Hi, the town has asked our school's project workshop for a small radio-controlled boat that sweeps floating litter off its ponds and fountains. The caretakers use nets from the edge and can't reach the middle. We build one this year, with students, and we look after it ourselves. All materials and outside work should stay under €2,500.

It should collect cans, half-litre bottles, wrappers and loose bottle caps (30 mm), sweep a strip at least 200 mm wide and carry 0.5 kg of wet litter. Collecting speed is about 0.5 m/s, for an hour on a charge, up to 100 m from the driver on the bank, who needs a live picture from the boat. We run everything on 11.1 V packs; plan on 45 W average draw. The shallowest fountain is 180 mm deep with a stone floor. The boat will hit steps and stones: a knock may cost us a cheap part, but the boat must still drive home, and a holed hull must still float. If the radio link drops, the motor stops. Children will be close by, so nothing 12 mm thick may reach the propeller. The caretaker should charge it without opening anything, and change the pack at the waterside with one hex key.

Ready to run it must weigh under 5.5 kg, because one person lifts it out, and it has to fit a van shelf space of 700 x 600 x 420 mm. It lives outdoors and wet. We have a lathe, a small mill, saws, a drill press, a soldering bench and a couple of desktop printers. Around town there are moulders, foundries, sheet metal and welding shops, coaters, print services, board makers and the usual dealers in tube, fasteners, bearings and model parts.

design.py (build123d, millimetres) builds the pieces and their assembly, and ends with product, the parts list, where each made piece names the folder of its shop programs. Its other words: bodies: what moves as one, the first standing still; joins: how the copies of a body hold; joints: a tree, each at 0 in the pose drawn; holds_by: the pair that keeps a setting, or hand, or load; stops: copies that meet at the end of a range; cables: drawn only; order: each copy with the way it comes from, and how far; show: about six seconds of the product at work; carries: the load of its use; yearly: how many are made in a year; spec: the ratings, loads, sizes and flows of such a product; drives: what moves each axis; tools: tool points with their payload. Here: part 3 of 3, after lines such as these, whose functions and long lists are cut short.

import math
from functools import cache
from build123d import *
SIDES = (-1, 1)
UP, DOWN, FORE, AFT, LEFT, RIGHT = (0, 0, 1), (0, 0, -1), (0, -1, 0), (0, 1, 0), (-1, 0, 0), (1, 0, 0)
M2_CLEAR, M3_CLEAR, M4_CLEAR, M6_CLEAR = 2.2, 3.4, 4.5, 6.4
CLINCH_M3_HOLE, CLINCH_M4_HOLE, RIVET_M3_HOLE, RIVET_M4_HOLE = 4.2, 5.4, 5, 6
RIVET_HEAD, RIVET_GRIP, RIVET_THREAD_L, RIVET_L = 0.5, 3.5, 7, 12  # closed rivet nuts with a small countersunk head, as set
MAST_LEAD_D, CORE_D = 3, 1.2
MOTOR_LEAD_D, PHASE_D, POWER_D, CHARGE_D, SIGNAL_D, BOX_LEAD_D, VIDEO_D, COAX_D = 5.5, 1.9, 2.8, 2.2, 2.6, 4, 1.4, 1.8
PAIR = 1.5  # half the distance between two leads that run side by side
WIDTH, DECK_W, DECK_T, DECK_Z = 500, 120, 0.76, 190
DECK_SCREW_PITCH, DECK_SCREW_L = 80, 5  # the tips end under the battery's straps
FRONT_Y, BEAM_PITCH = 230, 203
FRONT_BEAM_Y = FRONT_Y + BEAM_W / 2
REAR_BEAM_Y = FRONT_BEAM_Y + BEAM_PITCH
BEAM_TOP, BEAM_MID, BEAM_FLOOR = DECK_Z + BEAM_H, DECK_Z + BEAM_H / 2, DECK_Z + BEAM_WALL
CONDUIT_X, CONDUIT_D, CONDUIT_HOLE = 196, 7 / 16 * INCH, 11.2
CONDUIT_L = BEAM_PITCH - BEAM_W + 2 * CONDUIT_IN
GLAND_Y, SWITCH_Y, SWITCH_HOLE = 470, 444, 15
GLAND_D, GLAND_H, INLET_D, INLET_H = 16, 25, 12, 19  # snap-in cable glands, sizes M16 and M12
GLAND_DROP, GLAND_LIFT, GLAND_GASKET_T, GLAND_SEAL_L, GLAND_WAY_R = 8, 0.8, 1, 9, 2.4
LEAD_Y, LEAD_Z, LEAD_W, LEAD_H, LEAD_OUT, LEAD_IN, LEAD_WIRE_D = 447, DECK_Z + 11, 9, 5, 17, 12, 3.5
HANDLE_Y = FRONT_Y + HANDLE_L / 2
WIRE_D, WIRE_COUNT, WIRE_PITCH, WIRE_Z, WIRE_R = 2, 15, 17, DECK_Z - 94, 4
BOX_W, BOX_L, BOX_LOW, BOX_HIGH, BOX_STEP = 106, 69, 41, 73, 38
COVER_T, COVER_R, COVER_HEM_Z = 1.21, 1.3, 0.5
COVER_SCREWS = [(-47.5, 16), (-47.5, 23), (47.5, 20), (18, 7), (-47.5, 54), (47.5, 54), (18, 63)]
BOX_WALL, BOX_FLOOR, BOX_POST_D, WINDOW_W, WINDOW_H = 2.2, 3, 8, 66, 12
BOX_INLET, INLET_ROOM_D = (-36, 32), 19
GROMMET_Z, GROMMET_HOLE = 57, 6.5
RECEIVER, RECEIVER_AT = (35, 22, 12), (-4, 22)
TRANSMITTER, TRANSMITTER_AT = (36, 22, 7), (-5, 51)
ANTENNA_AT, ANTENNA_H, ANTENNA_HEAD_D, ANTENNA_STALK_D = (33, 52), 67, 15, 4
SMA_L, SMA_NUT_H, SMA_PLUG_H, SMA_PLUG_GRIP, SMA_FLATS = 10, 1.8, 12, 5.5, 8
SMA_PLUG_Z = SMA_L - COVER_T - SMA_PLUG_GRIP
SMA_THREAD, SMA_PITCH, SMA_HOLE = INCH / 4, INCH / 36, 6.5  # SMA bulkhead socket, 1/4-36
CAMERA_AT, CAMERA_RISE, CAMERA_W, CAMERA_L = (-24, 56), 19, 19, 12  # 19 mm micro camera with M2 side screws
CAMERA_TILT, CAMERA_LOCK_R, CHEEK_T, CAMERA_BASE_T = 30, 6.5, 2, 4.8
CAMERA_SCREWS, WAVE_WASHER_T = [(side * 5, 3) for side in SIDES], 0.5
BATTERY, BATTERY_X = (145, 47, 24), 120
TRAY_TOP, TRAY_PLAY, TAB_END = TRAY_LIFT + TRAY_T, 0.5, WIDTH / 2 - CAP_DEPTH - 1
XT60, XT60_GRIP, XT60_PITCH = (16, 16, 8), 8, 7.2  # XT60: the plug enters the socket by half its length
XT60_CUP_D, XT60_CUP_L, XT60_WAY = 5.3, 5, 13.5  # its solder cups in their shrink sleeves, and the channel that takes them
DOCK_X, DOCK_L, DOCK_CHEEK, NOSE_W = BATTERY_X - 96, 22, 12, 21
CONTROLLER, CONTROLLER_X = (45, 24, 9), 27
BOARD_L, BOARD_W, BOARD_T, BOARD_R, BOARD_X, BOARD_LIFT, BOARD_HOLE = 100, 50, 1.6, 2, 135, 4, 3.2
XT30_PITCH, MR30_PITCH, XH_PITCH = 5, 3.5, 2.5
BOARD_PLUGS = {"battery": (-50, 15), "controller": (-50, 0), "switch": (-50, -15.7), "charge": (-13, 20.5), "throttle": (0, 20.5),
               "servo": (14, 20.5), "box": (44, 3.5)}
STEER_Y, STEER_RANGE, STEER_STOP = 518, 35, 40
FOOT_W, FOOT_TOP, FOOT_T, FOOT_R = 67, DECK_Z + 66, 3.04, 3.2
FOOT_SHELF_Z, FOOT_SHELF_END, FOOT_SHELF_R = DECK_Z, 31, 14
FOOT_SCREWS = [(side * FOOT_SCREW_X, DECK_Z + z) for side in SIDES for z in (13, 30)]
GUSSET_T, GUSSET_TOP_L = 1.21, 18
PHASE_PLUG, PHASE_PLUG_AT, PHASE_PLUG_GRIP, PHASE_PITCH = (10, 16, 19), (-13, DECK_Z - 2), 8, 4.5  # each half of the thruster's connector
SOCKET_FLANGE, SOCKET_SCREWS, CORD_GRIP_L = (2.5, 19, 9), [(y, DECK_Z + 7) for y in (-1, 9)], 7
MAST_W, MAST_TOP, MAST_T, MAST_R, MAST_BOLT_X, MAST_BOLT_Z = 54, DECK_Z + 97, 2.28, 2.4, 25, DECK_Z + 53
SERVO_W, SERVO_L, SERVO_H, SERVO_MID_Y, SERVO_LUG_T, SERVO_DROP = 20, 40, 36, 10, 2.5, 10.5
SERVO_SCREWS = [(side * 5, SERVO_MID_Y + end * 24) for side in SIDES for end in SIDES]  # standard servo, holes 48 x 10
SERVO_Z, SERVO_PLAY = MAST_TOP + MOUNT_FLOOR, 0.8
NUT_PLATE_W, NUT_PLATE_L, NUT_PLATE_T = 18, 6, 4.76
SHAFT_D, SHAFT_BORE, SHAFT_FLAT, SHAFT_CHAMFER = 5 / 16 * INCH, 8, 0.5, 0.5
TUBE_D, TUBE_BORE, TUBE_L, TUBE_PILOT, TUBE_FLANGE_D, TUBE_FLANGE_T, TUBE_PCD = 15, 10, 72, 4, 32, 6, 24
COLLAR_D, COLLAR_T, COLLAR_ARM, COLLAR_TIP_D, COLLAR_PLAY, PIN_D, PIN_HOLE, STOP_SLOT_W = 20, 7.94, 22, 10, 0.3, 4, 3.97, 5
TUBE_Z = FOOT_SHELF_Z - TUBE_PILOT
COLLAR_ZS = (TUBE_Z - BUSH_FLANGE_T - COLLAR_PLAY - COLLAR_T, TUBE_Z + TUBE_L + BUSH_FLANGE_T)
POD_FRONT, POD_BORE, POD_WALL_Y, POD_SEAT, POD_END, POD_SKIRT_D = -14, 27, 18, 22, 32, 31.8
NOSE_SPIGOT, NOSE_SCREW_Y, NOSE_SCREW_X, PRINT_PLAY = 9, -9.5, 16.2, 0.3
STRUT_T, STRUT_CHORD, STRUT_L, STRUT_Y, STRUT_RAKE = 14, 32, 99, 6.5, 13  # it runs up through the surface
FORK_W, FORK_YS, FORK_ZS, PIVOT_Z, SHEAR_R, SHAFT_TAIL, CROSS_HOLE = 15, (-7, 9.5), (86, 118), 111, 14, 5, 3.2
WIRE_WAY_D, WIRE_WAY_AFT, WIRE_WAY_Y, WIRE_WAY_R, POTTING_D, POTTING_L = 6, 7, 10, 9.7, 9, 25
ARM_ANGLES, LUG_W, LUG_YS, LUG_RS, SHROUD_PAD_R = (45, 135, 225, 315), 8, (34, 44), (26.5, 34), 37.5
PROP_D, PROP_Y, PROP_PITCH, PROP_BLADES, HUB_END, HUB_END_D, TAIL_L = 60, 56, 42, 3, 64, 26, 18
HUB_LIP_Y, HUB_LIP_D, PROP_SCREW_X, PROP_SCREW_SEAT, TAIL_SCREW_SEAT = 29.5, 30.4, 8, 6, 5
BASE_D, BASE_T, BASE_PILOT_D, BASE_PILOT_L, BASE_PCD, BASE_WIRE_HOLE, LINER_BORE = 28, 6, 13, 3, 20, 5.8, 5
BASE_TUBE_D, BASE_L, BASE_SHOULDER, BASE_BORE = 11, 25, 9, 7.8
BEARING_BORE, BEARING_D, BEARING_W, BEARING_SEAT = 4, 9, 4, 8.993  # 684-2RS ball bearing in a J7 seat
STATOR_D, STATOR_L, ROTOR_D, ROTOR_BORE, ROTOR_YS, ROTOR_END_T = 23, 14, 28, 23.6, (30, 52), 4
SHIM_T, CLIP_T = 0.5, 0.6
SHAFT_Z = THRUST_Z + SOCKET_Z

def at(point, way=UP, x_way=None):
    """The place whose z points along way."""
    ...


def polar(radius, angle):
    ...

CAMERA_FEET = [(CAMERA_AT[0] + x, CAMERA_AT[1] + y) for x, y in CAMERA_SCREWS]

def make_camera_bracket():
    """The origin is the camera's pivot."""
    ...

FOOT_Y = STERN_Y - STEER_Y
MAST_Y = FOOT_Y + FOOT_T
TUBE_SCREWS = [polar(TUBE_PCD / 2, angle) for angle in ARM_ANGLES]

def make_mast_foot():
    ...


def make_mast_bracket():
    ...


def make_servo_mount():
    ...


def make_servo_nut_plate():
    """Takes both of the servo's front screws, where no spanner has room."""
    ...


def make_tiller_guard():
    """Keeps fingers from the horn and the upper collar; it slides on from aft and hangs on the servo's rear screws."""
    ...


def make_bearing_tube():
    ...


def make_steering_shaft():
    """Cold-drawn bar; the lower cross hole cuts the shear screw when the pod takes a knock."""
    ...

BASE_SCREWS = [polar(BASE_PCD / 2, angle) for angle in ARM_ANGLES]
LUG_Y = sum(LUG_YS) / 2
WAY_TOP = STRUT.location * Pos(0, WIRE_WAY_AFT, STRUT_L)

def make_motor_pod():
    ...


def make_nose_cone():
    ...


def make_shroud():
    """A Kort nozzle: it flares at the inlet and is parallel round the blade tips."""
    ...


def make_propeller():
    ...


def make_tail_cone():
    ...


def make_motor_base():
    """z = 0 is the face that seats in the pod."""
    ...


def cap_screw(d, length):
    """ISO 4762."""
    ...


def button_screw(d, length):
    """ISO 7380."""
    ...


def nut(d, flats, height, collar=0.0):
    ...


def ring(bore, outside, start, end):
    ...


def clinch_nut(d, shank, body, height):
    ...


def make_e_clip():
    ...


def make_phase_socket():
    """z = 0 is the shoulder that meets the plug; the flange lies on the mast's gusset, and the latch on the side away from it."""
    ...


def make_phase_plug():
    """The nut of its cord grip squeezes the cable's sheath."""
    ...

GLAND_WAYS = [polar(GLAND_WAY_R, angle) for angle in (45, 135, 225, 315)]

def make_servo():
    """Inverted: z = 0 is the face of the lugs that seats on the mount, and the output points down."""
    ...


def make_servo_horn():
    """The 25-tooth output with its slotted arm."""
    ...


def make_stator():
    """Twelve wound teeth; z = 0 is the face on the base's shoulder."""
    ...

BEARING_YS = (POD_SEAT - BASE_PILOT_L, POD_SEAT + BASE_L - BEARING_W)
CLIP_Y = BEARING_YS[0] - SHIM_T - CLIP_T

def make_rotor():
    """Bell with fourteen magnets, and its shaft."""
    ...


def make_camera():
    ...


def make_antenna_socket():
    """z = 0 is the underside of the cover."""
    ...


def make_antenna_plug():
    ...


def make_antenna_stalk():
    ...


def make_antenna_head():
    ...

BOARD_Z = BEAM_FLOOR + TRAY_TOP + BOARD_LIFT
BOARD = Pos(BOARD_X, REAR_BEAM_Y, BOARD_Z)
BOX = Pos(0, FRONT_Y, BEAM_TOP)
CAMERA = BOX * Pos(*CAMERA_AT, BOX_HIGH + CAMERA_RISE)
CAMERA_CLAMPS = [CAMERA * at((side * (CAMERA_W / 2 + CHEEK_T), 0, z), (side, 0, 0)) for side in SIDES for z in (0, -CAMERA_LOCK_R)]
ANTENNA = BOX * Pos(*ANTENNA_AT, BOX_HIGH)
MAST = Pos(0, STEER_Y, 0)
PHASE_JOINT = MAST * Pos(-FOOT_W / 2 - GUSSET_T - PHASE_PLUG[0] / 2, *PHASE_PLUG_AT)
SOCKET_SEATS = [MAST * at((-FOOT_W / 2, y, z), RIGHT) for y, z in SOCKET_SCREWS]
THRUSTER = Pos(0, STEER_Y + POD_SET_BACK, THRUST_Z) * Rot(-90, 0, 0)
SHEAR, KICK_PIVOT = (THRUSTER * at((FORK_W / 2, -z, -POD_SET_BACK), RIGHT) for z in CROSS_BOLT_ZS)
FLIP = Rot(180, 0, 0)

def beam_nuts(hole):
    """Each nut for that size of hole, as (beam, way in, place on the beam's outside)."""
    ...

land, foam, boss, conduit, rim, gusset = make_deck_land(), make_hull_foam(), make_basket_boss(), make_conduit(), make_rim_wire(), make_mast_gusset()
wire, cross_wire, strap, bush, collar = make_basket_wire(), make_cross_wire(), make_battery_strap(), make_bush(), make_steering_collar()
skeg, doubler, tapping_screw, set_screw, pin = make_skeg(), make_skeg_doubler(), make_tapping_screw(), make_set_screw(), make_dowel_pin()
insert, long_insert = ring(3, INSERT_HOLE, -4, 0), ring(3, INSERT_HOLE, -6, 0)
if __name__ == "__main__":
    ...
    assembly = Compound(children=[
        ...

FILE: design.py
        CAMERA * make_camera_bracket(),  # Camera bracket-1
        *[BOX * at((x, y, BOX_HIGH), DOWN) * insert for x, y in CAMERA_FEET],  # Bracket insert
        *[BOX * at((x, y, BOX_HIGH - COVER_T), DOWN) * button_screw(3, 6) for x, y in CAMERA_FEET],  # Bracket screw
        CAMERA * make_camera(),  # Camera-1
        *[place * ring(M2_CLEAR, 5, 0, WAVE_WASHER_T) for place in CAMERA_CLAMPS],  # Camera wave washer
        *[place * Pos(0, 0, WAVE_WASHER_T) * cap_screw(2, 6) for place in CAMERA_CLAMPS],  # Camera screw, nylon patch
        ANTENNA * Pos(0, 0, -COVER_T) * make_antenna_socket(),  # Antenna socket-1
        ANTENNA * nut(SMA_THREAD, SMA_FLATS, SMA_NUT_H),  # Antenna nut-1
        ANTENNA * Pos(0, 0, SMA_PLUG_Z) * make_antenna_plug(),  # Antenna plug-1
        ANTENNA * Pos(0, 0, SMA_PLUG_Z + SMA_PLUG_H) * make_antenna_stalk(),  # Antenna stalk-1
        ANTENNA * Pos(0, 0, ANTENNA_H) * make_antenna_head(),  # Antenna head-1
        MAST * make_mast_foot(),  # Mast foot-1
        *[MAST * at((side * (FOOT_W + GUSSET_T) / 2 - GUSSET_T / 2, 0, 0), RIGHT, AFT) * gusset for side in SIDES],  # Mast gusset
        *[MAST * at((x, MAST_Y, z), AFT) * button_screw(4, 12) for x, z in FOOT_SCREWS],  # Foot screw, thread lock
        PHASE_JOINT * make_phase_socket(),  # Thruster socket-1
        PHASE_JOINT * make_phase_plug(),  # Thruster plug-1
        *[place * Pos(0, 0, -GUSSET_T - SOCKET_FLANGE[0]) * FLIP * button_screw(3, 6) for place in SOCKET_SEATS],  # Socket screw, thread lock
        *[place * clinch_nut(3, CLINCH_M3_HOLE, 6.3, 1.5) for place in SOCKET_SEATS],  # Clinch nut M3
        MAST * make_mast_bracket(),  # Mast bracket-1
        *[MAST * at((side * MAST_BOLT_X, MAST_Y + MAST_T, MAST_BOLT_Z), AFT) * button_screw(4, 12) for side in SIDES],  # Mast bolt
        *[MAST * at((side * MAST_BOLT_X, FOOT_Y, MAST_BOLT_Z), FORE) * nut(4, 7, 3.2, 1.8) for side in SIDES],  # Mast nut

        MAST * Pos(0, 0, MAST_TOP) * make_servo_mount(),  # Servo mount-1
        MAST * Pos(0, 0, SERVO_Z) * make_servo(),  # Steering servo-1
        MAST * Pos(0, 0, SERVO_Z) * make_servo_horn(),  # Servo horn-1
        *[MAST * Pos(x, y, SERVO_Z + SERVO_LUG_T) * button_screw(3, 12) for x, y in SERVO_SCREWS],  # Servo screw, thread lock
        MAST * Pos(0, 0, MAST_TOP - MAST_T - NUT_PLATE_T) * make_servo_nut_plate(),  # Servo nut plate-1
        MAST * make_tiller_guard(),  # Tiller guard-1
        *[MAST * Pos(x, y, MAST_TOP - MAST_T) * long_insert for x, y in SERVO_SCREWS[1::2]],  # Guard insert
        MAST * Pos(0, 0, TUBE_Z) * make_bearing_tube(),  # Bearing tube-1
        *[MAST * at((x, y, FOOT_SHELF_Z - FOOT_T), DOWN) * button_screw(3, 8) for x, y in TUBE_SCREWS],  # Tube screw, thread lock
        *[MAST * place * bush for place in (Pos(0, 0, TUBE_Z), Pos(0, 0, TUBE_Z + TUBE_L) * FLIP)],  # Bush
        MAST * Pos(0, 0, SHAFT_Z) * make_steering_shaft(),  # Steering shaft-1
        *[MAST * Pos(0, 0, z) * collar for z in COLLAR_ZS],  # Steering collar
        *[MAST * Pos(0, COLLAR_ARM, z) * pin for z in COLLAR_ZS],  # Collar pin
        *[MAST * at((SHAFT_D / 2 - SHAFT_FLAT + 6, 0, z + COLLAR_T / 2), RIGHT) * set_screw for z in COLLAR_ZS],  # Collar set screw, thread lock
        THRUSTER * make_motor_pod(),  # Motor pod-1
        THRUSTER * WAY_TOP * ring(MOTOR_LEAD_D, POTTING_D, -POTTING_L, 0),  # Cable potting-1
        KICK_PIVOT * cap_screw(3, 20),  # Pod bolt-1
        SHEAR * cap_screw(3, 20),  # Shear screw-1
        KICK_PIVOT * Pos(0, 0, -FORK_W) * FLIP * nut(3, 5.5, 2.4, 1.6),  # Pod nut-1
        SHEAR * Pos(0, 0, -FORK_W) * FLIP * nut(3, 5.5, 2.4),  # Shear nut, thread lock-1
        THRUSTER * make_nose_cone(),  # Nose cone-1
        *[THRUSTER * at((side * NOSE_SCREW_X, 0, NOSE_SCREW_Y), (side, 0, 0)) * tapping_screw for side in SIDES],  # Nose screw
        THRUSTER * make_shroud(),  # Shroud-1
        *[THRUSTER * Rot(0, 0, angle) * at((SHROUD_PAD_R, 0, LUG_Y), RIGHT) * tapping_screw for angle in ARM_ANGLES],  # Shroud screw
        THRUSTER * Pos(0, 0, POD_SEAT) * make_motor_base(),  # Motor base-1
        *[THRUSTER * at((x, y, POD_WALL_Y), DOWN) * cap_screw(3, 10) for x, y in BASE_SCREWS],  # Base screw, thread lock
        THRUSTER * Pos(0, -WIRE_WAY_R, POD_SEAT) * ring(LINER_BORE, BASE_WIRE_HOLE - 0.04, 0, BASE_T),  # Phase sleeve-1
        THRUSTER * Pos(0, 0, POD_SEAT + BASE_SHOULDER) * make_stator(),  # Motor stator-1
        *[THRUSTER * Pos(0, 0, y) * ring(6, BEARING_D, 0, BEARING_W) for y in BEARING_YS],  # Bearing outer ring
        *[THRUSTER * Pos(0, 0, y) * ring(BEARING_BORE, 5.6, 0, BEARING_W) for y in BEARING_YS],  # Bearing inner ring
        THRUSTER * make_rotor(),  # Motor rotor-1
        THRUSTER * Pos(0, 0, CLIP_Y + CLIP_T) * ring(BEARING_BORE + 0.1, 5.5, 0, SHIM_T),  # Shaft shim-1
        THRUSTER * Pos(0, 0, CLIP_Y) * make_e_clip(),  # Shaft clip-1
        THRUSTER * make_propeller(),  # Propeller-1
        *[THRUSTER * Pos(side * PROP_SCREW_X, 0, ROTOR_YS[1] + PROP_SCREW_SEAT) * cap_screw(3, 10) for side in SIDES],  # Propeller screw, thread lock
        THRUSTER * Pos(0, 0, HUB_END) * long_insert,  # Hub insert-1
        THRUSTER * make_tail_cone(),  # Tail cone-1
        THRUSTER * Pos(0, 0, HUB_END + TAIL_SCREW_SEAT) * cap_screw(3, 10),  # Tail screw, thread lock-1
    ])


# ---------------------------------------------------------------- product

def copies(name, count):
    return [f"{name}-{k + 1}" for k in range(count)]


def pick(name, *numbers):
    return [f"{name}-{k}" for k in numbers]


def put(names, way=None, travel=30):
    step = {"put": [names] if isinstance(names, str) else names}
    return {**step, "from": list(way), "travel": travel} if way else step


def lead_in(names, *moves):
    """A step with several straight moves, listed from the piece's place outward."""
    return {**put(names), "path": [list(move) for move in moves]}


def on_thruster(radius, angle, aft):
    return list((THRUSTER * Pos(*polar(radius, angle), aft)).position)


def made(name, material, finish):
    return {name: {"folder": name.lower().replace(" ", "_"), "material": material, "finish": finish}}


def bought(what, *names, **more):
    return {name: {"bought": what, **more} for name in names}


def thread(male, d, pitch, start, end):
    return {"male": male, "d": d, "pitch": pitch, "from": list(start), "to": list(end)}


def cable(d, finish, *corners, on_pod=0, hanging=()):
    """A cable through corners, rounded at 3.3 diameters, or widely where they are hanging; its last on_pod corners turn with the pod."""
    points, through = [Vector(p) for p in corners], []
    ways = [(b - a).normalized() for a, b in zip(points, points[1:])]
    for k, point in enumerate(points):
        body = "pod" if k >= len(points) - on_pod else "boat"
        before, after = ways[max(k - 1, 0)], ways[min(k, len(ways) - 1)]
        back = 3.3 * d * math.tan(math.radians(before.get_angle(after)) / 2)
        if corners[k] in hanging:
            back = 0.48 * min((point - other).length for other in (points[k - 1], points[k + 1]))
        for place, way in [(point - before * back, before), (point + after * back, after)][:2 if back > 0.01 else 1]:
            through.append([body, [round(v, 2) for v in place], [round(v, 3) for v in way]])
    return {"d": d, "finish": finish, "through": through}


def signal_plug(name):
    """Inside an upright XH socket."""
    return (BOARD * Pos(*BOARD_PLUGS[name], BOARD_T + 3)).position


def power_plug(name, shift):
    """At one contact of a lying XT30 socket."""
    return (BOARD * Pos(*BOARD_PLUGS[name], BOARD_T + 2.6)).position + Vector(10, shift)


def sender_pad(k):
    """On the video transmitter: ground, plus and signal for k = -1, 0 and 1."""
    return (BOX * Pos(*TRANSMITTER_AT, BOX_FLOOR + TRANSMITTER[2])).position + Vector(12, 1.5 * k - 3, CORE_D / 2)


def over(point, z):
    return Vector(Vector(point).X, Vector(point).Y, z)


ORANGE, STEEL, BLACK, WHITE, GREY = "#f4560f paint", "stainless steel", "black plastic", "white plastic", "#565b68 plastic"
SHEET, BAR, EXTRUDED, STAINLESS = "aluminium 5052-H32", "aluminium 6061-T6", "aluminium 6063-T6", "stainless steel 304"
MOTOR = "flooded brushless outer-rotor motor kit 28 mm, 450 Kv, 11.1 V 100 W, sensorless, coated windings, sheathed three-core lead"
SERVO = "waterproof standard servo 5 V 1.2 N m, 300:1 metal gears, potentiometer, slotted horn"
ANTENNA_UNIT, CHARGE_LEAD = "5.8 GHz lollipop antenna with SMA plug", "charge lead with T plug 12.6 V 3 A"

# Thread lock also seals the threads that pass through a beam's or a hull's wall
PIECES = {}
for name in ("Left hull shell", "Right hull shell", "Bow plate", "Transom", "Deck land", "Bulkhead", "Keel", "Skeg", "Skeg doubler", "Deck", "Handle rail", "Mast foot",
             "Mast gusset", "Mast bracket"):
    PIECES |= made(name, SHEET, ORANGE)
for name in ("Left basket side", "Right basket side", "Rim wire", "Cross wire", "Basket wire"):
    PIECES |= made(name, STAINLESS, STEEL)
for name in ("End cap", "Lead cap", "Battery tray", "Battery dock", "Board tray", "Motor pod", "Nose cone", "Shroud"):
    PIECES |= made(name, "PA12", WHITE)
for name, material, finish in (
        ("Basket boss", "stainless steel 316", STEEL),
        ("Front beam", EXTRUDED, ORANGE), ("Rear beam", EXTRUDED, ORANGE), ("Conduit", EXTRUDED, "#1b1b20 paint"),
        ("Cap seal", "rubber EPDM", "black rubber"), ("Power board", "FR4", "green"),
        ("Handle block", "PA12", GREY), ("Tiller guard", "PA12", GREY), ("Servo nut plate", SHEET, "aluminium"),
        ("Handle rung", BAR, ORANGE),
        ("Box frame", "PA12", "#b9babd plastic"), ("Box cover", SHEET, "aluminium"), ("Front panel", "ASA", "#23252e plastic"),
        ("Camera bracket", "PA12", BLACK), ("Servo mount", "PA12", GREY), ("Bearing tube", BAR, "aluminium"), ("Bush", "acetal (POM)", WHITE),
        ("Steering shaft", "stainless steel 316", STEEL), ("Steering collar", SHEET, "aluminium"), ("Motor base", BAR, "aluminium"),
        ("Propeller", "PA12", BLACK), ("Tail cone", "PA12", BLACK)):
    PIECES |= made(name, material, finish)
for what, names in {
        "ISO7380 M3x6": ("Cap screw", "Board screw", "Tray screw, thread lock", "Cover screw", "Bracket screw", "Socket screw, thread lock"),
        "ISO7380 M3x8": ("Tube screw, thread lock",), "ISO7380 M3x10": ("Panel screw", "Box screw, thread lock"),
        "ISO7380 M3x12": ("Servo screw, thread lock",),
        f"ISO7380 M4x{DECK_SCREW_L}": ("Deck screw, thread lock",), "ISO7380 M4x6": ("Basket screw, thread lock",), "ISO7380 M4x12": ("Foot screw, thread lock", "Mast bolt"),
        "ISO4762 M2x6": ("Camera screw, nylon patch",), "ISO4762 M3x10": ("Base screw, thread lock", "Propeller screw, thread lock", "Tail screw, thread lock"),
        "ISO4762 M3x20": ("Pod bolt",), "ISO4762 M4x25": ("Block screw, thread lock",), "ISO4026 M4x6": ("Collar set screw, thread lock",),
        "TAPPING 2.9x9.5": ("Nose screw", "Shroud screw"), "ISO7089 M6": ("Boss washer",), "ISO4032 M6": ("Boss nut, thread lock",),
        "ISO10511 M3": ("Pod nut",), "ISO10511 M4": ("Mast nut",), "CLINCH M3": ("Clinch nut M3",), "CLINCH M4": ("Clinch nut M4",),
        "ISO2338 4x16": ("Collar pin",), "DIN6799 3.2": ("Shaft clip",)}.items():
    PIECES |= bought(what, *names, material="stainless steel 316", finish=STEEL)
PIECES |= {
    **bought("ISO4762 M3x10", "Rail screw, thread lock", material="stainless steel 316", finish=ORANGE),
    **bought("ISO4762 M3x20", "Shear screw", material="PA6", finish=BLACK),
    # The nylon screw takes a free-running nylon nut, finger tight, with a drop of thread lock for plastics
    **bought("ISO4032 M3", "Shear nut, thread lock", material="PA6", finish=BLACK),
    **bought("INSERT M3x4", "Cap insert", "Board insert", "Tray insert", "Cover insert", "Panel insert", "Bracket insert"),
    **bought("INSERT M3x6", "Block insert", "Hub insert", "Guard insert"),
    **bought("sealed ball bearing 684-2RS, 4 x 9 x 4", "Bearing outer ring", "Bearing inner ring", material="stainless steel 420", finish=STEEL, grams=0.5),
    **bought("light wave spring 2.2 x 5, 0.9 high when free, 15 N at 0.5", "Camera wave washer", material="stainless spring steel 301", finish=STEEL, grams=0.02),
    **bought("NYLON M3", "Tray seal washer", "Cap seal washer"),
    **{f"Rivet nut M{d}": {"bought": f"closed-end rivet nut M{d} with a small countersunk head", "material": SHEET, "finish": "aluminium", "set": True,
                           "threads": [thread(False, d, pitch, (0, 0, -RIVET_GRIP), (0, 0, -RIVET_GRIP - RIVET_THREAD_L))]} for d, pitch in ((3, 0.5), (4, 0.7))},
    # Each hull takes 6.1 litres
    **bought("two-part polyurethane pouring resin for rigid closed-cell buoyancy foam, 32 kg/m3", "Hull foam", material="resin", finish="#e6d9a8 plastic", grams=195),
    **bought("two-part flexible polyurethane potting resin for cables", "Cable potting", material="resin", finish=BLACK, grams=1.1),
    **bought("flat gasket 16 x 20 x 1 for an M16 gland", "Gland gasket", material="rubber EPDM", finish="black rubber", grams=0.1),
    **bought("flat gasket 12 x 16 x 1 for an M12 gland", "Inlet gasket", material="rubber EPDM", finish="black rubber", grams=0.1),
    **bought("self-adhesive vent 10 mm, acrylic membrane on a polyester ring", "Vent membrane", material="PET", finish=WHITE, grams=0.05),
    **bought("silicone insulating sleeve, bore 8 mm", "Conduit liner", material="silicone", finish="black rubber", grams=1.8),
    **bought("snap-in cable gland, size M16, IP68, with a slit sealing insert for 4 leads of 3 mm", "Cable gland", material="PA6", finish=BLACK, grams=8),
    **bought("snap-in cable gland, size M12, IP68, for a cable of 3.5 to 6 mm", "Inlet gland", material="PA6", finish=BLACK, grams=4),
    **bought("sealed 3-pole connector, keyed and latching, IP67, 15 A, flanged socket, plug with a cord grip for 4 to 6 mm", "Thruster socket", "Thruster plug",
             material="PA6", finish=BLACK, grams=5),
    **bought("shim ring 4 x 5.5 x 0.5", "Shaft shim", material="stainless steel 316", finish=STEEL),
    **bought("grommet for a 6.5 mm hole", "Grommet", material="rubber EPDM", finish="black rubber", grams=0.2),
    **bought("silicone insulating sleeve, bore 5 mm", "Phase sleeve", material="silicone", finish="black rubber", grams=0.1),
    **bought("hook-and-loop strap 16 mm", "Battery strap", material="fabric", finish="red fabric", grams=2),
    **bought("3S lithium polymer pack 11.1 V 5 Ah with balancing protection board and thermistor", "Battery", finish="#1d4fa8 plastic", grams=370),
    **bought("XT60 connector, female, 30 A", "Battery plug", material="PA6", finish="yellow plastic", grams=3.5),
    **bought("XT60 connector, male, 30 A", "Battery socket", material="PA6", finish="yellow plastic", grams=3.5),
    **bought(CHARGE_LEAD, "Charge lead sleeve", material="PVC", finish=BLACK, grams=2),
    **bought(CHARGE_LEAD, "Charge plug", material="PA6", finish="#b3121f plastic", grams=1),
    **bought(CHARGE_LEAD, "Charge plug blades", material="brass C260", finish="brass", grams=0.6),
    **bought("sealed snap-in latching switch 12 V 20 A, IP67", "Main switch", material="PA6", finish=BLACK, grams=6),
    **bought("reversible brushless speed controller 11.1 V 30 A, potted, with low-voltage cut-off", "Speed controller", finish="#a01818 plastic", grams=28),
    **bought("2.4 GHz receiver 5 V 0.2 W with built-in aerial and failsafe, conformally coated", "Receiver", material="ABS", finish="#303238 plastic", grams=8),
    **bought("5.8 GHz 25 mW video transmitter 11.1 V 1 W, conformally coated", "Video transmitter", finish="#2a6b3a plastic", grams=8),
    **bought("19 mm micro video camera 11.1 V 0.6 W, splashproof", "Camera", material="ABS", finish=BLACK, grams=9,
             threads=[thread(False, 2, 0.4, (side * CAMERA_W / 2, 0, z), (side * (CAMERA_W / 2 - 4), 0, z)) for side in SIDES for z in (0, -CAMERA_LOCK_R)]),
    **bought("SMA bulkhead socket with a pigtail of 200 mm", "Antenna socket", material="brass C360", finish="brass", grams=4,
             threads=[thread(True, SMA_THREAD, SMA_PITCH, (0, 0, 0), (0, 0, SMA_L))]),
    **bought("SMA panel nut 1/4-36", "Antenna nut", material="brass C360", finish="brass", grams=0.4,
             threads=[thread(False, SMA_THREAD, SMA_PITCH, (0, 0, 0), (0, 0, SMA_NUT_H))]),
    **bought(ANTENNA_UNIT, "Antenna plug", material="brass C360", finish="brass", grams=2.5,
             threads=[thread(False, SMA_THREAD, SMA_PITCH, (0, 0, 0), (0, 0, SMA_PLUG_GRIP))]),
    **bought(ANTENNA_UNIT, "Antenna stalk", material="PVC", finish=BLACK, grams=2),
    **bought(ANTENNA_UNIT, "Antenna head", material="PC", finish="#e01438 plastic", grams=2.5),
    **bought(SERVO, "Steering servo", material="PA6-GF30", finish="#22232a plastic", grams=56),
    **bought(SERVO, "Servo horn", material=BAR, finish="aluminium", grams=4),
    **bought(MOTOR, "Motor stator", finish="copper", grams=30),
    **bought(MOTOR, "Motor rotor", material="stainless steel 420", finish="blackened steel", grams=36,
             threads=[thread(False, 3, 0.5, (side * PROP_SCREW_X, 0, ROTOR_YS[1]), (side * PROP_SCREW_X, 0, ROTOR_YS[1] - ROTOR_END_T)) for side in SIDES])}

SHELLS, BASKET_SIDES = ["Left hull shell-1", "Right hull shell-1"], ["Left basket side-1", "Right basket side-1"]
CAP_NAMES = [*copies("End cap", 3), "Lead cap-1"]
CLINCHES = [(f"Clinch nut M4-{k + 1}", name, way) for k, (name, way, _) in enumerate(beam_nuts(CLINCH_M4_HOLE))]
RIVETS = {"Front beam-1": (copies("Rivet nut M3", 4), UP), "Rear beam-1": (copies("Rivet nut M4", 4), AFT)}

JOINS = [
    # The hulls and the mast's gussets are TIG welded; decks, beams and the bosses' washers are bedded in polyurethane sealant, and the foam bonds as it rises
    *[[f"{name}-{k + 1}", shell, "weld"] for k, shell in enumerate(SHELLS) for name in ("Bow plate", "Bulkhead", "Transom")],
    *[[f"Keel-{k}", f"Bow plate-{k}", "weld"] for k in (1, 2)],
    *[[f"Skeg doubler-{k + 1}", other, "weld"] for k in range(4) for other in (SHELLS[k // 2], f"Skeg-{k + 1}")],
    *[[f"Deck land-{k + 1}", other, "weld"] for k in range(4) for other in (SHELLS[k // 2], f"{('Bow plate', 'Transom')[k % 2]}-{k // 2 + 1}")],
    *[[gusset, "Mast foot-1", "weld"] for gusset in copies("Mast gusset", 2)],
    *[[clinch, "Mast gusset-1", "press"] for clinch in copies("Clinch nut M3", 2)],
    *[[f"{name}-{k + 1}", shell, "glue"] for k, shell in enumerate(SHELLS) for name in ("Deck", "Hull foam")],
    *[[f"Deck-{k // 2 + 1}", f"Deck land-{k + 1}", "glue"] for k in range(4)],
    *[[f"Deck-{k}", f"Hull foam-{k}", "glue"] for k in (1, 2)],
    *[[f"Boss washer-{k + 1}", SHELLS[k // 2], "glue"] for k in range(4)],
    *[[deck, name, "glue"] for deck in copies("Deck", 2) for name in ("Front beam-1", "Rear beam-1")],
    ["Grommet-1", "Box frame-1", "snap"], ["Cable gland-1", "Rear beam-1", "snap"], ["Inlet gland-1", "Front beam-1", "snap"],
    *[[rivet, name, "stake"] for name, (rivets, _) in RIVETS.items() for rivet in rivets],
    *[[clinch, name, "press"] for clinch, name, _ in CLINCHES],
    *[[conduit, name, "glue"] for conduit in copies("Conduit", 2) for name in ("Front beam-1", "Rear beam-1")],
    ["Conduit liner-1", "Conduit-1", "glue"], ["Charge lead sleeve-1", "Lead cap-1", "glue"], ["Vent membrane-1", "Lead cap-1", "glue"],
    ["Main switch-1", "Rear beam-1", "snap"],
    ["Battery plug-1", "Battery tray-1", "glue"], ["Battery socket-1", "Battery dock-1", "glue"],
    ["Speed controller-1", "Board tray-1", "glue"], ["Receiver-1", "Box frame-1", "glue"], ["Video transmitter-1", "Box frame-1", "glue"],
    *[[strap, name, "tie"] for strap in copies("Battery strap", 2) for name in ("Battery-1", "Battery tray-1")],
    *[[f"Cap insert-{k + 1}", cap, "press"] for k, cap in enumerate([*CAP_NAMES, "Lead cap-1"])],
    *[[name, "Board tray-1", "press"] for name in copies("Board insert", 4)],
    *[[name, "Battery dock-1", "press"] for name in copies("Tray insert", 2)],
    *[[name, "Tiller guard-1", "press"] for name in copies("Guard insert", 2)],
    *[[f"Block insert-{k + 1}", f"Handle block-{k // 4 * 2 + k % 2 + 1}", "press"] for k in range(8)],
    *[[name, "Box frame-1", "press"] for name in copies("Cover insert", len(COVER_SCREWS)) + copies("Panel insert", 2)],
    *[[name, "Camera bracket-1", "press"] for name in copies("Bracket insert", 2)],
    ["Hub insert-1", "Propeller-1", "press"],
    # The basket is resistance welded at each crossing, and its rim wires are TIG stitched
    *[[cross, name, "weld"] for cross in copies("Cross wire", 2) for name in BASKET_SIDES + copies("Basket wire", WIRE_COUNT)],
    *[[f"Rim wire-{k + 1}", side, "weld"] for k, side in enumerate(BASKET_SIDES)],
    *[[bush, "Bearing tube-1", "press"] for bush in copies("Bush", 2)],
    *[[f"Collar pin-{k}", f"Steering collar-{k}", "press"] for k in (1, 2)],
    ["Motor stator-1", "Motor base-1", "glue"], ["Phase sleeve-1", "Motor base-1", "glue"], ["Cable potting-1", "Motor pod-1", "glue"],
    ["Shaft clip-1", "Motor rotor-1", "snap"],
    *[[name, "Motor base-1", "press"] for name in copies("Bearing outer ring", 2)],
    # The inner rings are a light push fit on the shaft, shut in between the rotor's boss and the clip
    *[[name, "Motor rotor-1", "press"] for name in copies("Bearing inner ring", 2)]]


def hull_steps(k):
    inward, ends = -SIDES[k], (2 * k + 1, 2 * k + 2)
    return {"group": f"hull {k + 1}", "steps": [
        put(SHELLS[k]), put(f"Bulkhead-{k + 1}", AFT, 400), put(f"Transom-{k + 1}", AFT), put(f"Bow plate-{k + 1}", FORE), put(f"Keel-{k + 1}", DOWN, 100),
        put(pick("Skeg doubler", *ends), DOWN), put(pick("Skeg", *ends), DOWN), put(pick("Deck land", *ends), UP),
        put(pick("Basket boss", *ends), (inward, 0, 0)),
        *[lead_in(pick(name, *ends), (-inward * 30, 0, 0), (0, 0, 50)) for name in ("Boss washer", "Boss nut, thread lock")],
        {**put(f"Hull foam-{k + 1}"), "in_place": "poured"}]}


def beam_steps(name):
    """The clinch nuts ride into the tube on an anvil bar."""
    ways = dict.fromkeys(way for _, owner, way in CLINCHES if owner == name)
    clinching = [lead_in([nut for nut, owner, its in CLINCHES if (owner, its) == (name, way)], Vector(way) * 8, (WIDTH + 20, 0, 0)) for way in ways]
    return [put(name), *clinching, put(*RIVETS[name])]


def cap_steps(k):
    extra = [put(["Charge lead sleeve-1", "Charge plug-1", "Charge plug blades-1"], LEFT), put("Vent membrane-1", RIGHT),
             put("Cap insert-5", LEFT)] if CAP_NAMES[k] == "Lead cap-1" else []
    return [{"group": f"cap {k + 1}", "steps": [put(CAP_NAMES[k]), put(f"Cap insert-{k + 1}", AFT), {**put(f"Cap seal-{k + 1}"), "in_place": "opened"}, *extra]},
            put(f"@cap {k + 1}", RIGHT if k in (1, 2) else LEFT)]


def handle_steps(k):
    blocks, rungs = (2 * k + 1, 2 * k + 2), range(4 * k + 1, 4 * k + 5)
    screws = [copies("Rail screw, thread lock", 24)[12 * k + 6 * n:][:6] for n in (0, 1)]
    return [*[{"group": f"block {n}", "steps": [put(f"Handle block-{n}"), put(f"Block insert-{n + 2 * k}", LEFT), put(f"Block insert-{n + 2 * k + 2}", RIGHT)]} for n in blocks],
            {"group": f"handle {k + 1}", "steps": [
                put(f"Handle rail-{2 * k + 1}"), put(pick("Handle rung", *rungs), RIGHT), *[put(f"@block {n}", RIGHT) for n in blocks], put(screws[0], LEFT),
                put(f"Handle rail-{2 * k + 2}", RIGHT), put(screws[1], RIGHT)]},
            put(f"@handle {k + 1}", UP), put(pick("Block screw, thread lock", *blocks), UP)]


BEARINGS = [[f"Bearing outer ring-{k}", f"Bearing inner ring-{k}"] for k in (1, 2)]
# The harness is pulled through before its plugs are fitted; the board is plugged up with its tray drawn out, and the caps close after that
ORDER = [
    hull_steps(0), hull_steps(1), {"group": "rear beam", "steps": beam_steps("Rear beam-1")},
    *beam_steps("Front beam-1"), put(copies("Conduit", 2), AFT), put("Conduit liner-1", AFT, CONDUIT_L + 10), put("@rear beam", AFT),
    put(copies("Deck", 2), DOWN), put(copies("Deck screw, thread lock", 8), DOWN), put("@hull 1", DOWN), put("@hull 2", DOWN),
    put(["Gland gasket-1", "Inlet gasket-1"], UP), put(["Cable gland-1", "Inlet gland-1", "Main switch-1"], UP),
    {"group": "dock", "steps": [put("Battery dock-1"), put(copies("Tray insert", 2), DOWN), put("Battery socket-1", UP)]},
    put("@dock", LEFT, 300), put(copies("Tray seal washer", 2), DOWN), put(copies("Tray screw, thread lock", 2), DOWN),
    {"group": "electronics", "steps": [
        put("Board tray-1"), put(copies("Board insert", 4), UP), put("Power board-1", UP),
        put(copies("Board screw", 4), UP), put("Speed controller-1", UP)]},
    put("@electronics", RIGHT, 260),
    {"group": "mast", "steps": [
        {"group": "bearing tube", "steps": [put("Bearing tube-1"), put("Bush-1", DOWN), put("Bush-2", UP)]},
        put("Mast foot-1"), put("Mast gusset-1", LEFT), put("Mast gusset-2", RIGHT), put(copies("Clinch nut M3", 2), RIGHT),
        put("@bearing tube", UP), put(copies("Tube screw, thread lock", 4), DOWN),
        put("Mast bracket-1", UP, 80), put(copies("Mast bolt", 2), AFT), put(copies("Mast nut", 2), FORE)]},
    put("@mast", AFT), put(copies("Foot screw, thread lock", 4), AFT),
    {"group": "motor", "steps": [
        # The stator's sheathed lead passes the base's bare hole; the sleeve is then stretched over the sheath and run down onto the cores.
        # The rotor is pressed into the rear bearing while the base is open in front, so a tube of 4.1 x 5.6 backs that inner ring.
        # The front bearing follows under a sleeve that bears on both its rings, with the bell's end on the anvil and a fork under the base's flange
        put("Motor base-1"), put(BEARINGS[1], AFT), put("Motor stator-1", AFT), put("Phase sleeve-1", FORE), put("Motor rotor-1", AFT, 45), put(BEARINGS[0], FORE),
        put("Shaft shim-1", FORE), put("Shaft clip-1", LEFT)]},
    {"group": "propeller", "steps": [put("Propeller-1"), put("Hub insert-1", AFT)]},
    {"group": "thruster", "steps": [
        put("Motor pod-1"), put("@motor", AFT, 45), put(copies("Base screw, thread lock", 4), FORE, 50), {**put("Cable potting-1"), "in_place": "poured"},
        put("Nose cone-1", FORE), put("Nose screw-1", LEFT), put("Nose screw-2", RIGHT),
        put("@propeller", AFT), put(copies("Propeller screw, thread lock", 2), AFT), put("Tail cone-1", AFT), put("Tail screw, thread lock-1", AFT), put("Shroud-1", AFT, 85),
        *[put(f"Shroud screw-{k + 1}", (polar(1, angle)[0], 0, -polar(1, angle)[1])) for k, angle in enumerate(ARM_ANGLES)],
        put("Steering shaft-1", UP, 40), put(["Pod bolt-1", "Shear screw-1"], RIGHT), put(["Pod nut-1", "Shear nut, thread lock-1"], LEFT),
        put("Steering collar-1", UP, 110), put("Collar pin-1", UP), put("Collar set screw, thread lock-1", RIGHT)]},
    put("@thruster", DOWN, 100), put(["Thruster socket-1", "Thruster plug-1"], LEFT), put(copies("Socket screw, thread lock", 2), LEFT),
    {"group": "tiller", "steps": [put("Steering collar-2"), put("Collar pin-2", UP)]},
    put("@tiller", UP, 50), put("Collar set screw, thread lock-2", RIGHT),
    put("Servo mount-1", UP), put(["Steering servo-1", "Servo horn-1"], UP, 50), put("Servo nut plate-1", RIGHT, 45),
    put(pick("Servo screw, thread lock", 1, 3), UP, 45),
    {"group": "guard", "steps": [put("Tiller guard-1"), put(copies("Guard insert", 2), UP)]}, put("@guard", AFT, 70), put(pick("Servo screw, thread lock", 2, 4), UP, 45),
    {"group": "box", "steps": [put("Box frame-1"), put(copies("Cover insert", len(COVER_SCREWS)), UP), put(copies("Panel insert", 2), FORE), put("Grommet-1", AFT)]},
    put("@box", UP), put(copies("Box screw, thread lock", 4), UP, 85), put(["Receiver-1", "Video transmitter-1"], UP, 85),
    {"group": "camera bracket", "steps": [put("Camera bracket-1"), put(copies("Bracket insert", 2), DOWN)]},
    {"group": "cover", "steps": [
        put("Box cover-1"), put("@camera bracket", UP), put(copies("Bracket screw", 2), DOWN), put("Antenna socket-1", DOWN), put("Antenna nut-1", UP)]},
    put("@cover", UP, 50), put(copies("Cover screw", len(COVER_SCREWS)), UP), put("Front panel-1", FORE), put(copies("Panel screw", 2), FORE),
    put("Camera-1", UP), *[put(pick(name, *pair), way) for pair, way in (((1, 2), LEFT), ((3, 4), RIGHT)) for name in ("Camera wave washer", "Camera screw, nylon patch")],
    put(["Antenna plug-1", "Antenna stalk-1", "Antenna head-1"], UP),
    *handle_steps(0), *handle_steps(1),
    {"group": "battery", "steps": [
        put("Battery tray-1"), put("Battery-1", UP), {**put(copies("Battery strap", 2)), "in_place": "wound"}, put("Battery plug-1", UP)]},
    put("@battery", RIGHT, 250),
    *[step for k in range(4) for step in cap_steps(k)], put(copies("Cap seal washer", 4), AFT), put(copies("Cap screw", 4), AFT),
    {"group": "basket", "steps": [put("Cross wire-1"), put(copies("Basket wire", WIRE_COUNT), UP), put("Cross wire-2", DOWN), put(BASKET_SIDES, DOWN, 90),
                                  put(copies("Rim wire", 2), UP, 80)]},
    put("@basket", DOWN, 110), put(pick("Basket screw, thread lock", 1, 2), RIGHT), put(pick("Basket screw, thread lock", 3, 4), LEFT)]

# Supply rails and leads. Both trays draw out to the right, and the fixed harness keeps to the left halves of the beams. Each lead to the board tray
# has a service loop there, so that the tray draws out 180, clear of its fuse and plugs
#   Pack, 11.1 V 5 Ah: XT60 in the dock, two 1.5 mm2 leads through the left conduit, 15 A fuse on the power board; the right conduit stays empty.
#   Charge, from a 12.6 V 3 A constant-current, constant-voltage supply: T plug at the rear left cap, two leads, ideal diode (22 mV), 5 A fuse, pack.
#     The diode keeps the plug's bare blades dead, and its controller lives on the charger alone; the pack reaches 4.2 V a cell, and its own board balances it.
#   Main switch, 20 A: two 1.5 mm2 leads, after the fuse; it cuts both drives and every rail but the charge inlet.
#   Drive, 11.1 V 9 A peak: two 1.5 mm2 leads to the 30 A speed controller, three 1.5 mm2 phases through the gland to the sealed connector on the mast,
#     and the motor's own sheathed cable, 3 x 0.75 mm2, from the plug's cord grip to the potting in the strut.
#   Control, 5 V 3 A from the board's converter: round three-core lead to the servo and its potentiometer, whose flat plug passes the gland's bore
#     with the slit insert out; throttle lead to the controller.
#   Box: one round six-core cable through the left conduit and the inlet gland. Four cores end at the receiver, which takes 5 V and returns the
#     throttle and steering pulses.
#   Video, 11.1 V 0.3 A filtered: the other two cores run on to the transmitter's pads and the camera, whose signal returns on a third lead; coax to the antenna.
#     Coax and camera leads lie in loops in the box, so that the cover lifts 100 with antenna and camera on it.
# No two sockets on the board are alike: XT30 male, XT30 female, MR30, servo header, and XH with two, four and six ways
POLES = ((-1, "black rubber"), (1, "red rubber"))
LOW_RUN, MID_RUN, HIGH_RUN = BOARD_Z + BOARD_T + 2.6, BEAM_TOP - 16, BEAM_TOP - 6
FRONT_LANE, PHASE_LANE, SWITCH_LANE, SERVO_LANE, CHARGE_LANE = (REAR_BEAM_Y + y for y in (-17, -12, -8, 19.5, 23.6))
CONTROLLER_Z, DOCK_Z = (BEAM_FLOOR + TRAY_TOP + unit[2] / 2 for unit in (CONTROLLER, XT60))
CONTROLLER_ENDS = [CONTROLLER_X + end * CONTROLLER[0] / 2 for end in SIDES]
FAN_IN, FAN_OUT = CONTROLLER_ENDS[1] + 5, BOARD_X - BOARD_L / 2 - 10
LOOP_XS = {"servo": -100, "phases": -100, "switch": -112, "charge": -122, "charge return": -212, "battery": -122, "battery return": -218, "box": -122, "box return": -216}
GLAND_TOP, POWER_RUN, SIGNAL_RUN = BEAM_TOP + GLAND_LIFT + GLAND_H, BEAM_MID - 1.8, BEAM_MID + 1.8
BATTERY_LANE, UPPER_RUN = REAR_BEAM_Y + 14.3, HIGH_RUN - 5.5
CABLES = []

for pole, colour in POLES:
    side, apart, pin = pole * PAIR, pole * (CHARGE_D + 0.2) / 2, FRONT_BEAM_Y + pole * XT60_PITCH / 2
    battery, controller, switch = (power_plug(name, pole * shift) for name, shift in (("battery", -XT30_PITCH / 2), ("controller", XT30_PITCH / 2), ("switch", MR30_PITCH)))
    tab, charge = SWITCH_Y + pole * XT30_PITCH / 2, signal_plug("charge") + Vector(pole * XH_PITCH, 0)
    turn, back = LOOP_XS["charge"] - apart, LOOP_XS["charge return"] - apart
    fold = [*[(x, FRONT_LANE - side) for x in (20 - CONDUIT_X, LOOP_XS["battery"])], *[(LOOP_XS[turning], REAR_BEAM_Y + 3.5) for turning in ("battery", "battery return")],
            *[(x, REAR_BEAM_Y + 24 - side) for x in (LOOP_XS["battery return"], -CONDUIT_X)]]
    CABLES += [
        cable(POWER_D, colour, (BATTERY_X - BATTERY[0] / 2, pin, DOCK_Z), (DOCK_X + XT60_GRIP + XT60_CUP_L, pin, DOCK_Z)),
        cable(POWER_D, colour, (DOCK_X - XT60[0] - XT60_CUP_L, pin, DOCK_Z), (BOX_INLET[0], pin, DOCK_Z - 4), (50 - CONDUIT_X, FRONT_BEAM_Y + side, POWER_RUN),
              *[(side - CONDUIT_X, y, POWER_RUN) for y in (FRONT_BEAM_Y + side, FRONT_LANE - side)], *[(x, y, POWER_RUN + side * bool(k)) for k, (x, y) in enumerate(fold)],
              *[(x, BATTERY_LANE - side, UPPER_RUN) for x in (LOOP_XS["battery"], FAN_IN)], (FAN_OUT, battery.Y, LOW_RUN), battery),
        cable(POWER_D, colour, (CONTROLLER_ENDS[1], controller.Y, CONTROLLER_Z), (FAN_IN + 5, controller.Y, CONTROLLER_Z), (FAN_OUT, controller.Y, LOW_RUN), controller),
        cable(POWER_D, "red rubber", (0, tab, BEAM_TOP - 17), *[(x, tab, CONTROLLER_Z - 1) for x in (0, LOOP_XS["switch"])],
              *[(x, SWITCH_LANE + side, HIGH_RUN) for x in (LOOP_XS["switch"], -45)],
              *[(x, SWITCH_LANE + side, MID_RUN) for x in (-20, FAN_IN - 15)], (FAN_IN, switch.Y, MID_RUN - 1), (FAN_OUT, switch.Y, LOW_RUN), switch),
        cable(CHARGE_D, colour, *[(x, LEAD_Y + apart, LEAD_Z) for x in (LEAD_IN - WIDTH / 2, turn)], *[(x, REAR_BEAM_Y + 3 - apart, LEAD_Z) for x in (turn, back)],
              *[(x, CHARGE_LANE + apart, z) for x, z in ((back, LEAD_Z), (turn, LEAD_Z), (-60, MID_RUN), (FAN_IN, MID_RUN))],
              *[(x, CHARGE_LANE + apart, HIGH_RUN - 5 + apart) for x in (FAN_OUT + 5, FAN_OUT + 20)], over(charge, HIGH_RUN - 5 + apart), charge)]

# The phases loop round the mast's left side to the connector: (x, y, height over the deck)
PHASE_LOOPS = (((-50, 483, 82), (-63, 499, 54), (-43, 505, 34)), ((-52, 477, 78), (-67, 495, 51), (-43, 500, 33)), ((-53, 489, 96), (-57, 508, 64), (-41, 510, 36)))
WAY_MOUTH, SHEATH_END = ((THRUSTER * WAY_TOP * Pos(0, 0, z)).position for z in (0, 22 - STRUT_L))
WAY_UP = (WAY_MOUTH - SHEATH_END).normalized()
for k, (corners, (dx, dy)) in enumerate(zip(PHASE_LOOPS, GLAND_WAYS[1:])):
    (up, side), pole = polar(0.6 * PHASE_D, 90 + 120 * k), PHASE_JOINT.position + Vector(0, (0, -1, 1)[k] * PHASE_PITCH)
    loop, level = [(x, y, DECK_Z + z) for x, y, z in corners], CONTROLLER_Z + (1 - k) * PHASE_PITCH
    core, winding = SHEATH_END + Vector(side, up), Vector(on_thruster(0, 0, POD_SEAT + BASE_SHOULDER - 2)) + Vector(side, 0, WIRE_WAY_R + up)
    service = [*[(x, REAR_BEAM_Y - k * PHASE_PITCH, CONTROLLER_Z) for x in (CONTROLLER_ENDS[0], -3)],
               *[(x, PHASE_LANE, level) for x in (-45, LOOP_XS["phases"])], (LOOP_XS["phases"], GLAND_Y + 2, level), (dx, GLAND_Y + dy, level)]
    CABLES += [
        cable(MAST_LEAD_D, "black rubber", *service, (dx, GLAND_Y + dy, GLAND_TOP + 9), *loop, over(pole, pole.Z + PHASE_PLUG[2] + 8), over(pole, pole.Z + PHASE_PLUG[2]),
              hanging=loop[:2]),
        cable(PHASE_D, "black rubber", core, core - WAY_UP * ((core.Z - winding.Z) / WAY_UP.Z), winding, on_pod=3)]

# The motor's cable has its slack for steering and kick-up in one loop, 24 or more above the water
CORD_GRIP, MOTOR_BEND = PHASE_JOINT.position - Vector(0, 0, PHASE_PLUG[2]), WAY_MOUTH + WAY_UP * 23.5
MOTOR_LOOP_Y = MOTOR_BEND.Y + 42
CABLES.append(cable(MOTOR_LEAD_D, "black rubber", CORD_GRIP + Vector(0, 0, CORD_GRIP_L), CORD_GRIP - Vector(0, 0, 19), (CORD_GRIP.X - 4, MOTOR_LOOP_Y, CORD_GRIP.Z - 17),
                    (0, MOTOR_LOOP_Y, MOTOR_BEND.Z - 2), MOTOR_BEND, SHEATH_END, on_pod=2))

SERVO_OUTLET, SERVO_WAY = Vector(0, STEER_Y + SERVO_MID_Y - SERVO_L / 2, SERVO_Z + 17), Vector(0, GLAND_Y) + GLAND_WAYS[0]
CABLES.append(cable(MAST_LEAD_D, "#f0703c rubber", SERVO_OUTLET, SERVO_OUTLET - Vector(0, 10), over(SERVO_WAY + Vector(-0.8, 15), DECK_Z + 90), over(SERVO_WAY, GLAND_TOP + 8),
                    over(SERVO_WAY, CONTROLLER_Z), (-28, GLAND_Y + 7, CONTROLLER_Z), (-50, GLAND_Y + 7, MID_RUN), *[(x, REAR_BEAM_Y - 2, MID_RUN) for x in (-75, LOOP_XS["servo"])],
                    *[(x, SERVO_LANE, MID_RUN) for x in (LOOP_XS["servo"], FAN_IN)], (FAN_OUT + 5, SERVO_LANE, HIGH_RUN + 1), over(signal_plug("servo"), HIGH_RUN + 1), signal_plug("servo")))
CABLES.append(cable(SIGNAL_D, "white rubber", *[(x, REAR_BEAM_Y + 6.5, CONTROLLER_Z) for x in (CONTROLLER_ENDS[1], FAN_OUT - 6)], (FAN_OUT + 2, REAR_BEAM_Y + 6.5, HIGH_RUN - 5),
                    *[(x, REAR_BEAM_Y + 12, HIGH_RUN - 5) for x in (FAN_OUT + 25, BOARD_X - 12)], over(signal_plug("throttle"), HIGH_RUN - 5), signal_plug("throttle")))

RECEIVER_TOP = (BOX * Pos(*RECEIVER_AT, BOX_FLOOR + RECEIVER[2])).position
PIVOT, INLET, BOX_RUN, BOX_FOLD = CAMERA.position, (BOX * Pos(BOX_INLET)).position, HIGH_RUN + 1.5, 26.5
end, fold = RECEIVER_TOP + Vector(8, -4), [(LOOP_XS["box"] - 30, -BOX_FOLD), (LOOP_XS["box"], -BOX_FOLD), (LOOP_XS["box"], 0), (LOOP_XS["box return"], 0),
                                          (LOOP_XS["box return"], BOX_FOLD), (LOOP_XS["box"] - 40, BOX_FOLD), (LOOP_XS["phases"], 8)]
CABLES.append(cable(BOX_LEAD_D, "grey rubber", signal_plug("box"), over(signal_plug("box"), BOX_RUN), *[(x, REAR_BEAM_Y - 10, BOX_RUN) for x in (BOARD_X, FAN_OUT + 10)],
                    *[(x, REAR_BEAM_Y + 1, UPPER_RUN) for x in (FAN_IN - 15, -50)], *[(x, REAR_BEAM_Y + y, HIGH_RUN) for x, y in reversed(fold)],
                    *[(-CONDUIT_X, y, SIGNAL_RUN) for y in (REAR_BEAM_Y - 10, INLET.Y)],
                    (50 - CONDUIT_X, INLET.Y, SIGNAL_RUN + 1), over(INLET, BEAM_MID - 2), over(INLET, BEAM_TOP + 35), over(end, BEAM_TOP + 35), end))
for pole, colour in POLES:
    start, pad, level = end + Vector(pole * PAIR, BOX_LEAD_D), sender_pad(min(pole, 0)), BEAM_TOP + 24 + pole * PAIR / 2
    CABLES.append(cable(VIDEO_D, colour, start, over(start, level), over(pad, level), pad))

for k in (-1, 0, 1):
    pad, step = sender_pad(k), k * (VIDEO_D + 0.1)
    level, turn = BEAM_TOP + GROMMET_Z - step, FRONT_Y + BOX_L + 12 + step
    slack = [(PIVOT.X - 15, pad.Z), (PIVOT.X - 15, BEAM_TOP + 33), (PIVOT.X + 34, BEAM_TOP + 33), (PIVOT.X + 34, level), (PIVOT.X, level)]
    lead = cable(CORE_D, "black rubber", pad, *[(x, pad.Y, z) for x, z in slack], *[(PIVOT.X, turn, z) for z in (level, PIVOT.Z + step)], PIVOT + Vector(0, CAMERA_L / 2, step))
    lead["through"][-1][0] = "camera"
    CABLES.append(lead)
PIGTAIL = sender_pad(1) + Vector(2, 7, -CORE_D / 2)
COAX_LOOP = [(BOX * Pos(corner)).position for corner in ((*ANTENNA_AT, 38), (44, 42, 26), (44, 42, 8), (42, 9, 8), (30, 12, 35), (22, 34, 35), (22, 56, 26))]
CABLES.append(cable(COAX_D, "#b87a4a rubber", ANTENNA.position - Vector(0, 0, COVER_T + 9), *COAX_LOOP, over(PIGTAIL, BEAM_TOP + 26), PIGTAIL))

product = {
    "name": "Boat, litter-collecting catamaran surface robot",
    "yearly": 1,
    "pieces": PIECES,
    "bodies": {
        "boat": ["Front beam-1"],
        "pod": ["Steering shaft-1", *copies("Steering collar", 2), *copies("Collar pin", 2), *copies("Collar set screw, thread lock", 2), "Servo horn-1", "Motor pod-1",
                "Cable potting-1", "Pod bolt-1", "Shear screw-1", "Pod nut-1", "Shear nut, thread lock-1", "Nose cone-1", *copies("Nose screw", 2), "Shroud-1", *copies("Shroud screw", 4),
                "Motor base-1", "Phase sleeve-1", *copies("Base screw, thread lock", 4), "Motor stator-1", *copies("Bearing outer ring", 2)],
        "propeller": ["Motor rotor-1", *copies("Bearing inner ring", 2), "Shaft shim-1", "Shaft clip-1", "Propeller-1", *copies("Propeller screw, thread lock", 2),
                      "Hub insert-1", "Tail cone-1", "Tail screw, thread lock-1"],
        "camera": ["Camera-1", *copies("Camera screw, nylon patch", 4), *copies("Camera wave washer", 4)]},
    "joins": JOINS,
    "joints": [
        # The range is the servo's set travel; the hard stops lie beyond it, at STEER_STOP
        {"name": "steering", "type": "hinge", "on": "boat", "moves": "pod", "at": [0, STEER_Y, TUBE_Z + TUBE_L / 2], "axis": UP, "range": [-STEER_RANGE, STEER_RANGE]},
        {"name": "propeller", "type": "hinge", "on": "pod", "moves": "propeller", "at": on_thruster(0, 0, sum(BEARING_YS) / 2), "axis": AFT},
        {"name": "camera tilt", "type": "hinge", "on": "boat", "moves": "camera", "at": list(CAMERA.position), "axis": RIGHT, "range": [0, CAMERA_TILT],
         "holds_by": ["Camera wave washer-2", "Camera bracket-1"]}],
    "stops": [{"joint": "camera tilt", "at": angle, "between": ["Camera screw, nylon patch-2", "Camera bracket-1"]} for angle in (0, CAMERA_TILT)],
    # Speeds are those at no load; under full thrust the propeller drops to about 4,500 rpm
    "drives": [
        {"joint": "steering", "by": ["Steering servo-1", "Servo horn-1"], "rated": 0.5, "peak": 1.2, "speed": 300, "brake": False},
        {"joint": "propeller", "by": ["Motor stator-1", "Motor rotor-1"], "rated": 0.08, "peak": 0.15, "speed": 30000, "brake": False}],
    "tools": [{"on": "Basket wire-8", "at": [0, HANDLE_Y, WIRE_Z], "payload_kg": 0.5}],
    "carries": [{"on": copies("Basket wire", WIRE_COUNT), "newtons": 5}],
    "cables": CABLES,
    "order": ORDER,
    "show": [
        {"move": {"camera tilt": 20, "propeller": 720}, "seconds": 1, "steady": True},
        {"move": {"steering": STEER_RANGE, "propeller": 1800}, "seconds": 1.3, "steady": True},
        {"move": {"steering": -STEER_RANGE, "propeller": 3600}, "seconds": 2.2, "steady": True},
        {"move": {"steering": 0, "camera tilt": 0, "propeller": 4680}, "seconds": 1.5, "steady": True}],
    "spec": {"size": [532, 624, 368], "grams": 4000, "volts": 11.1, "watts": 45, "run_hours": 1, "use": "outdoor, wet"},
}
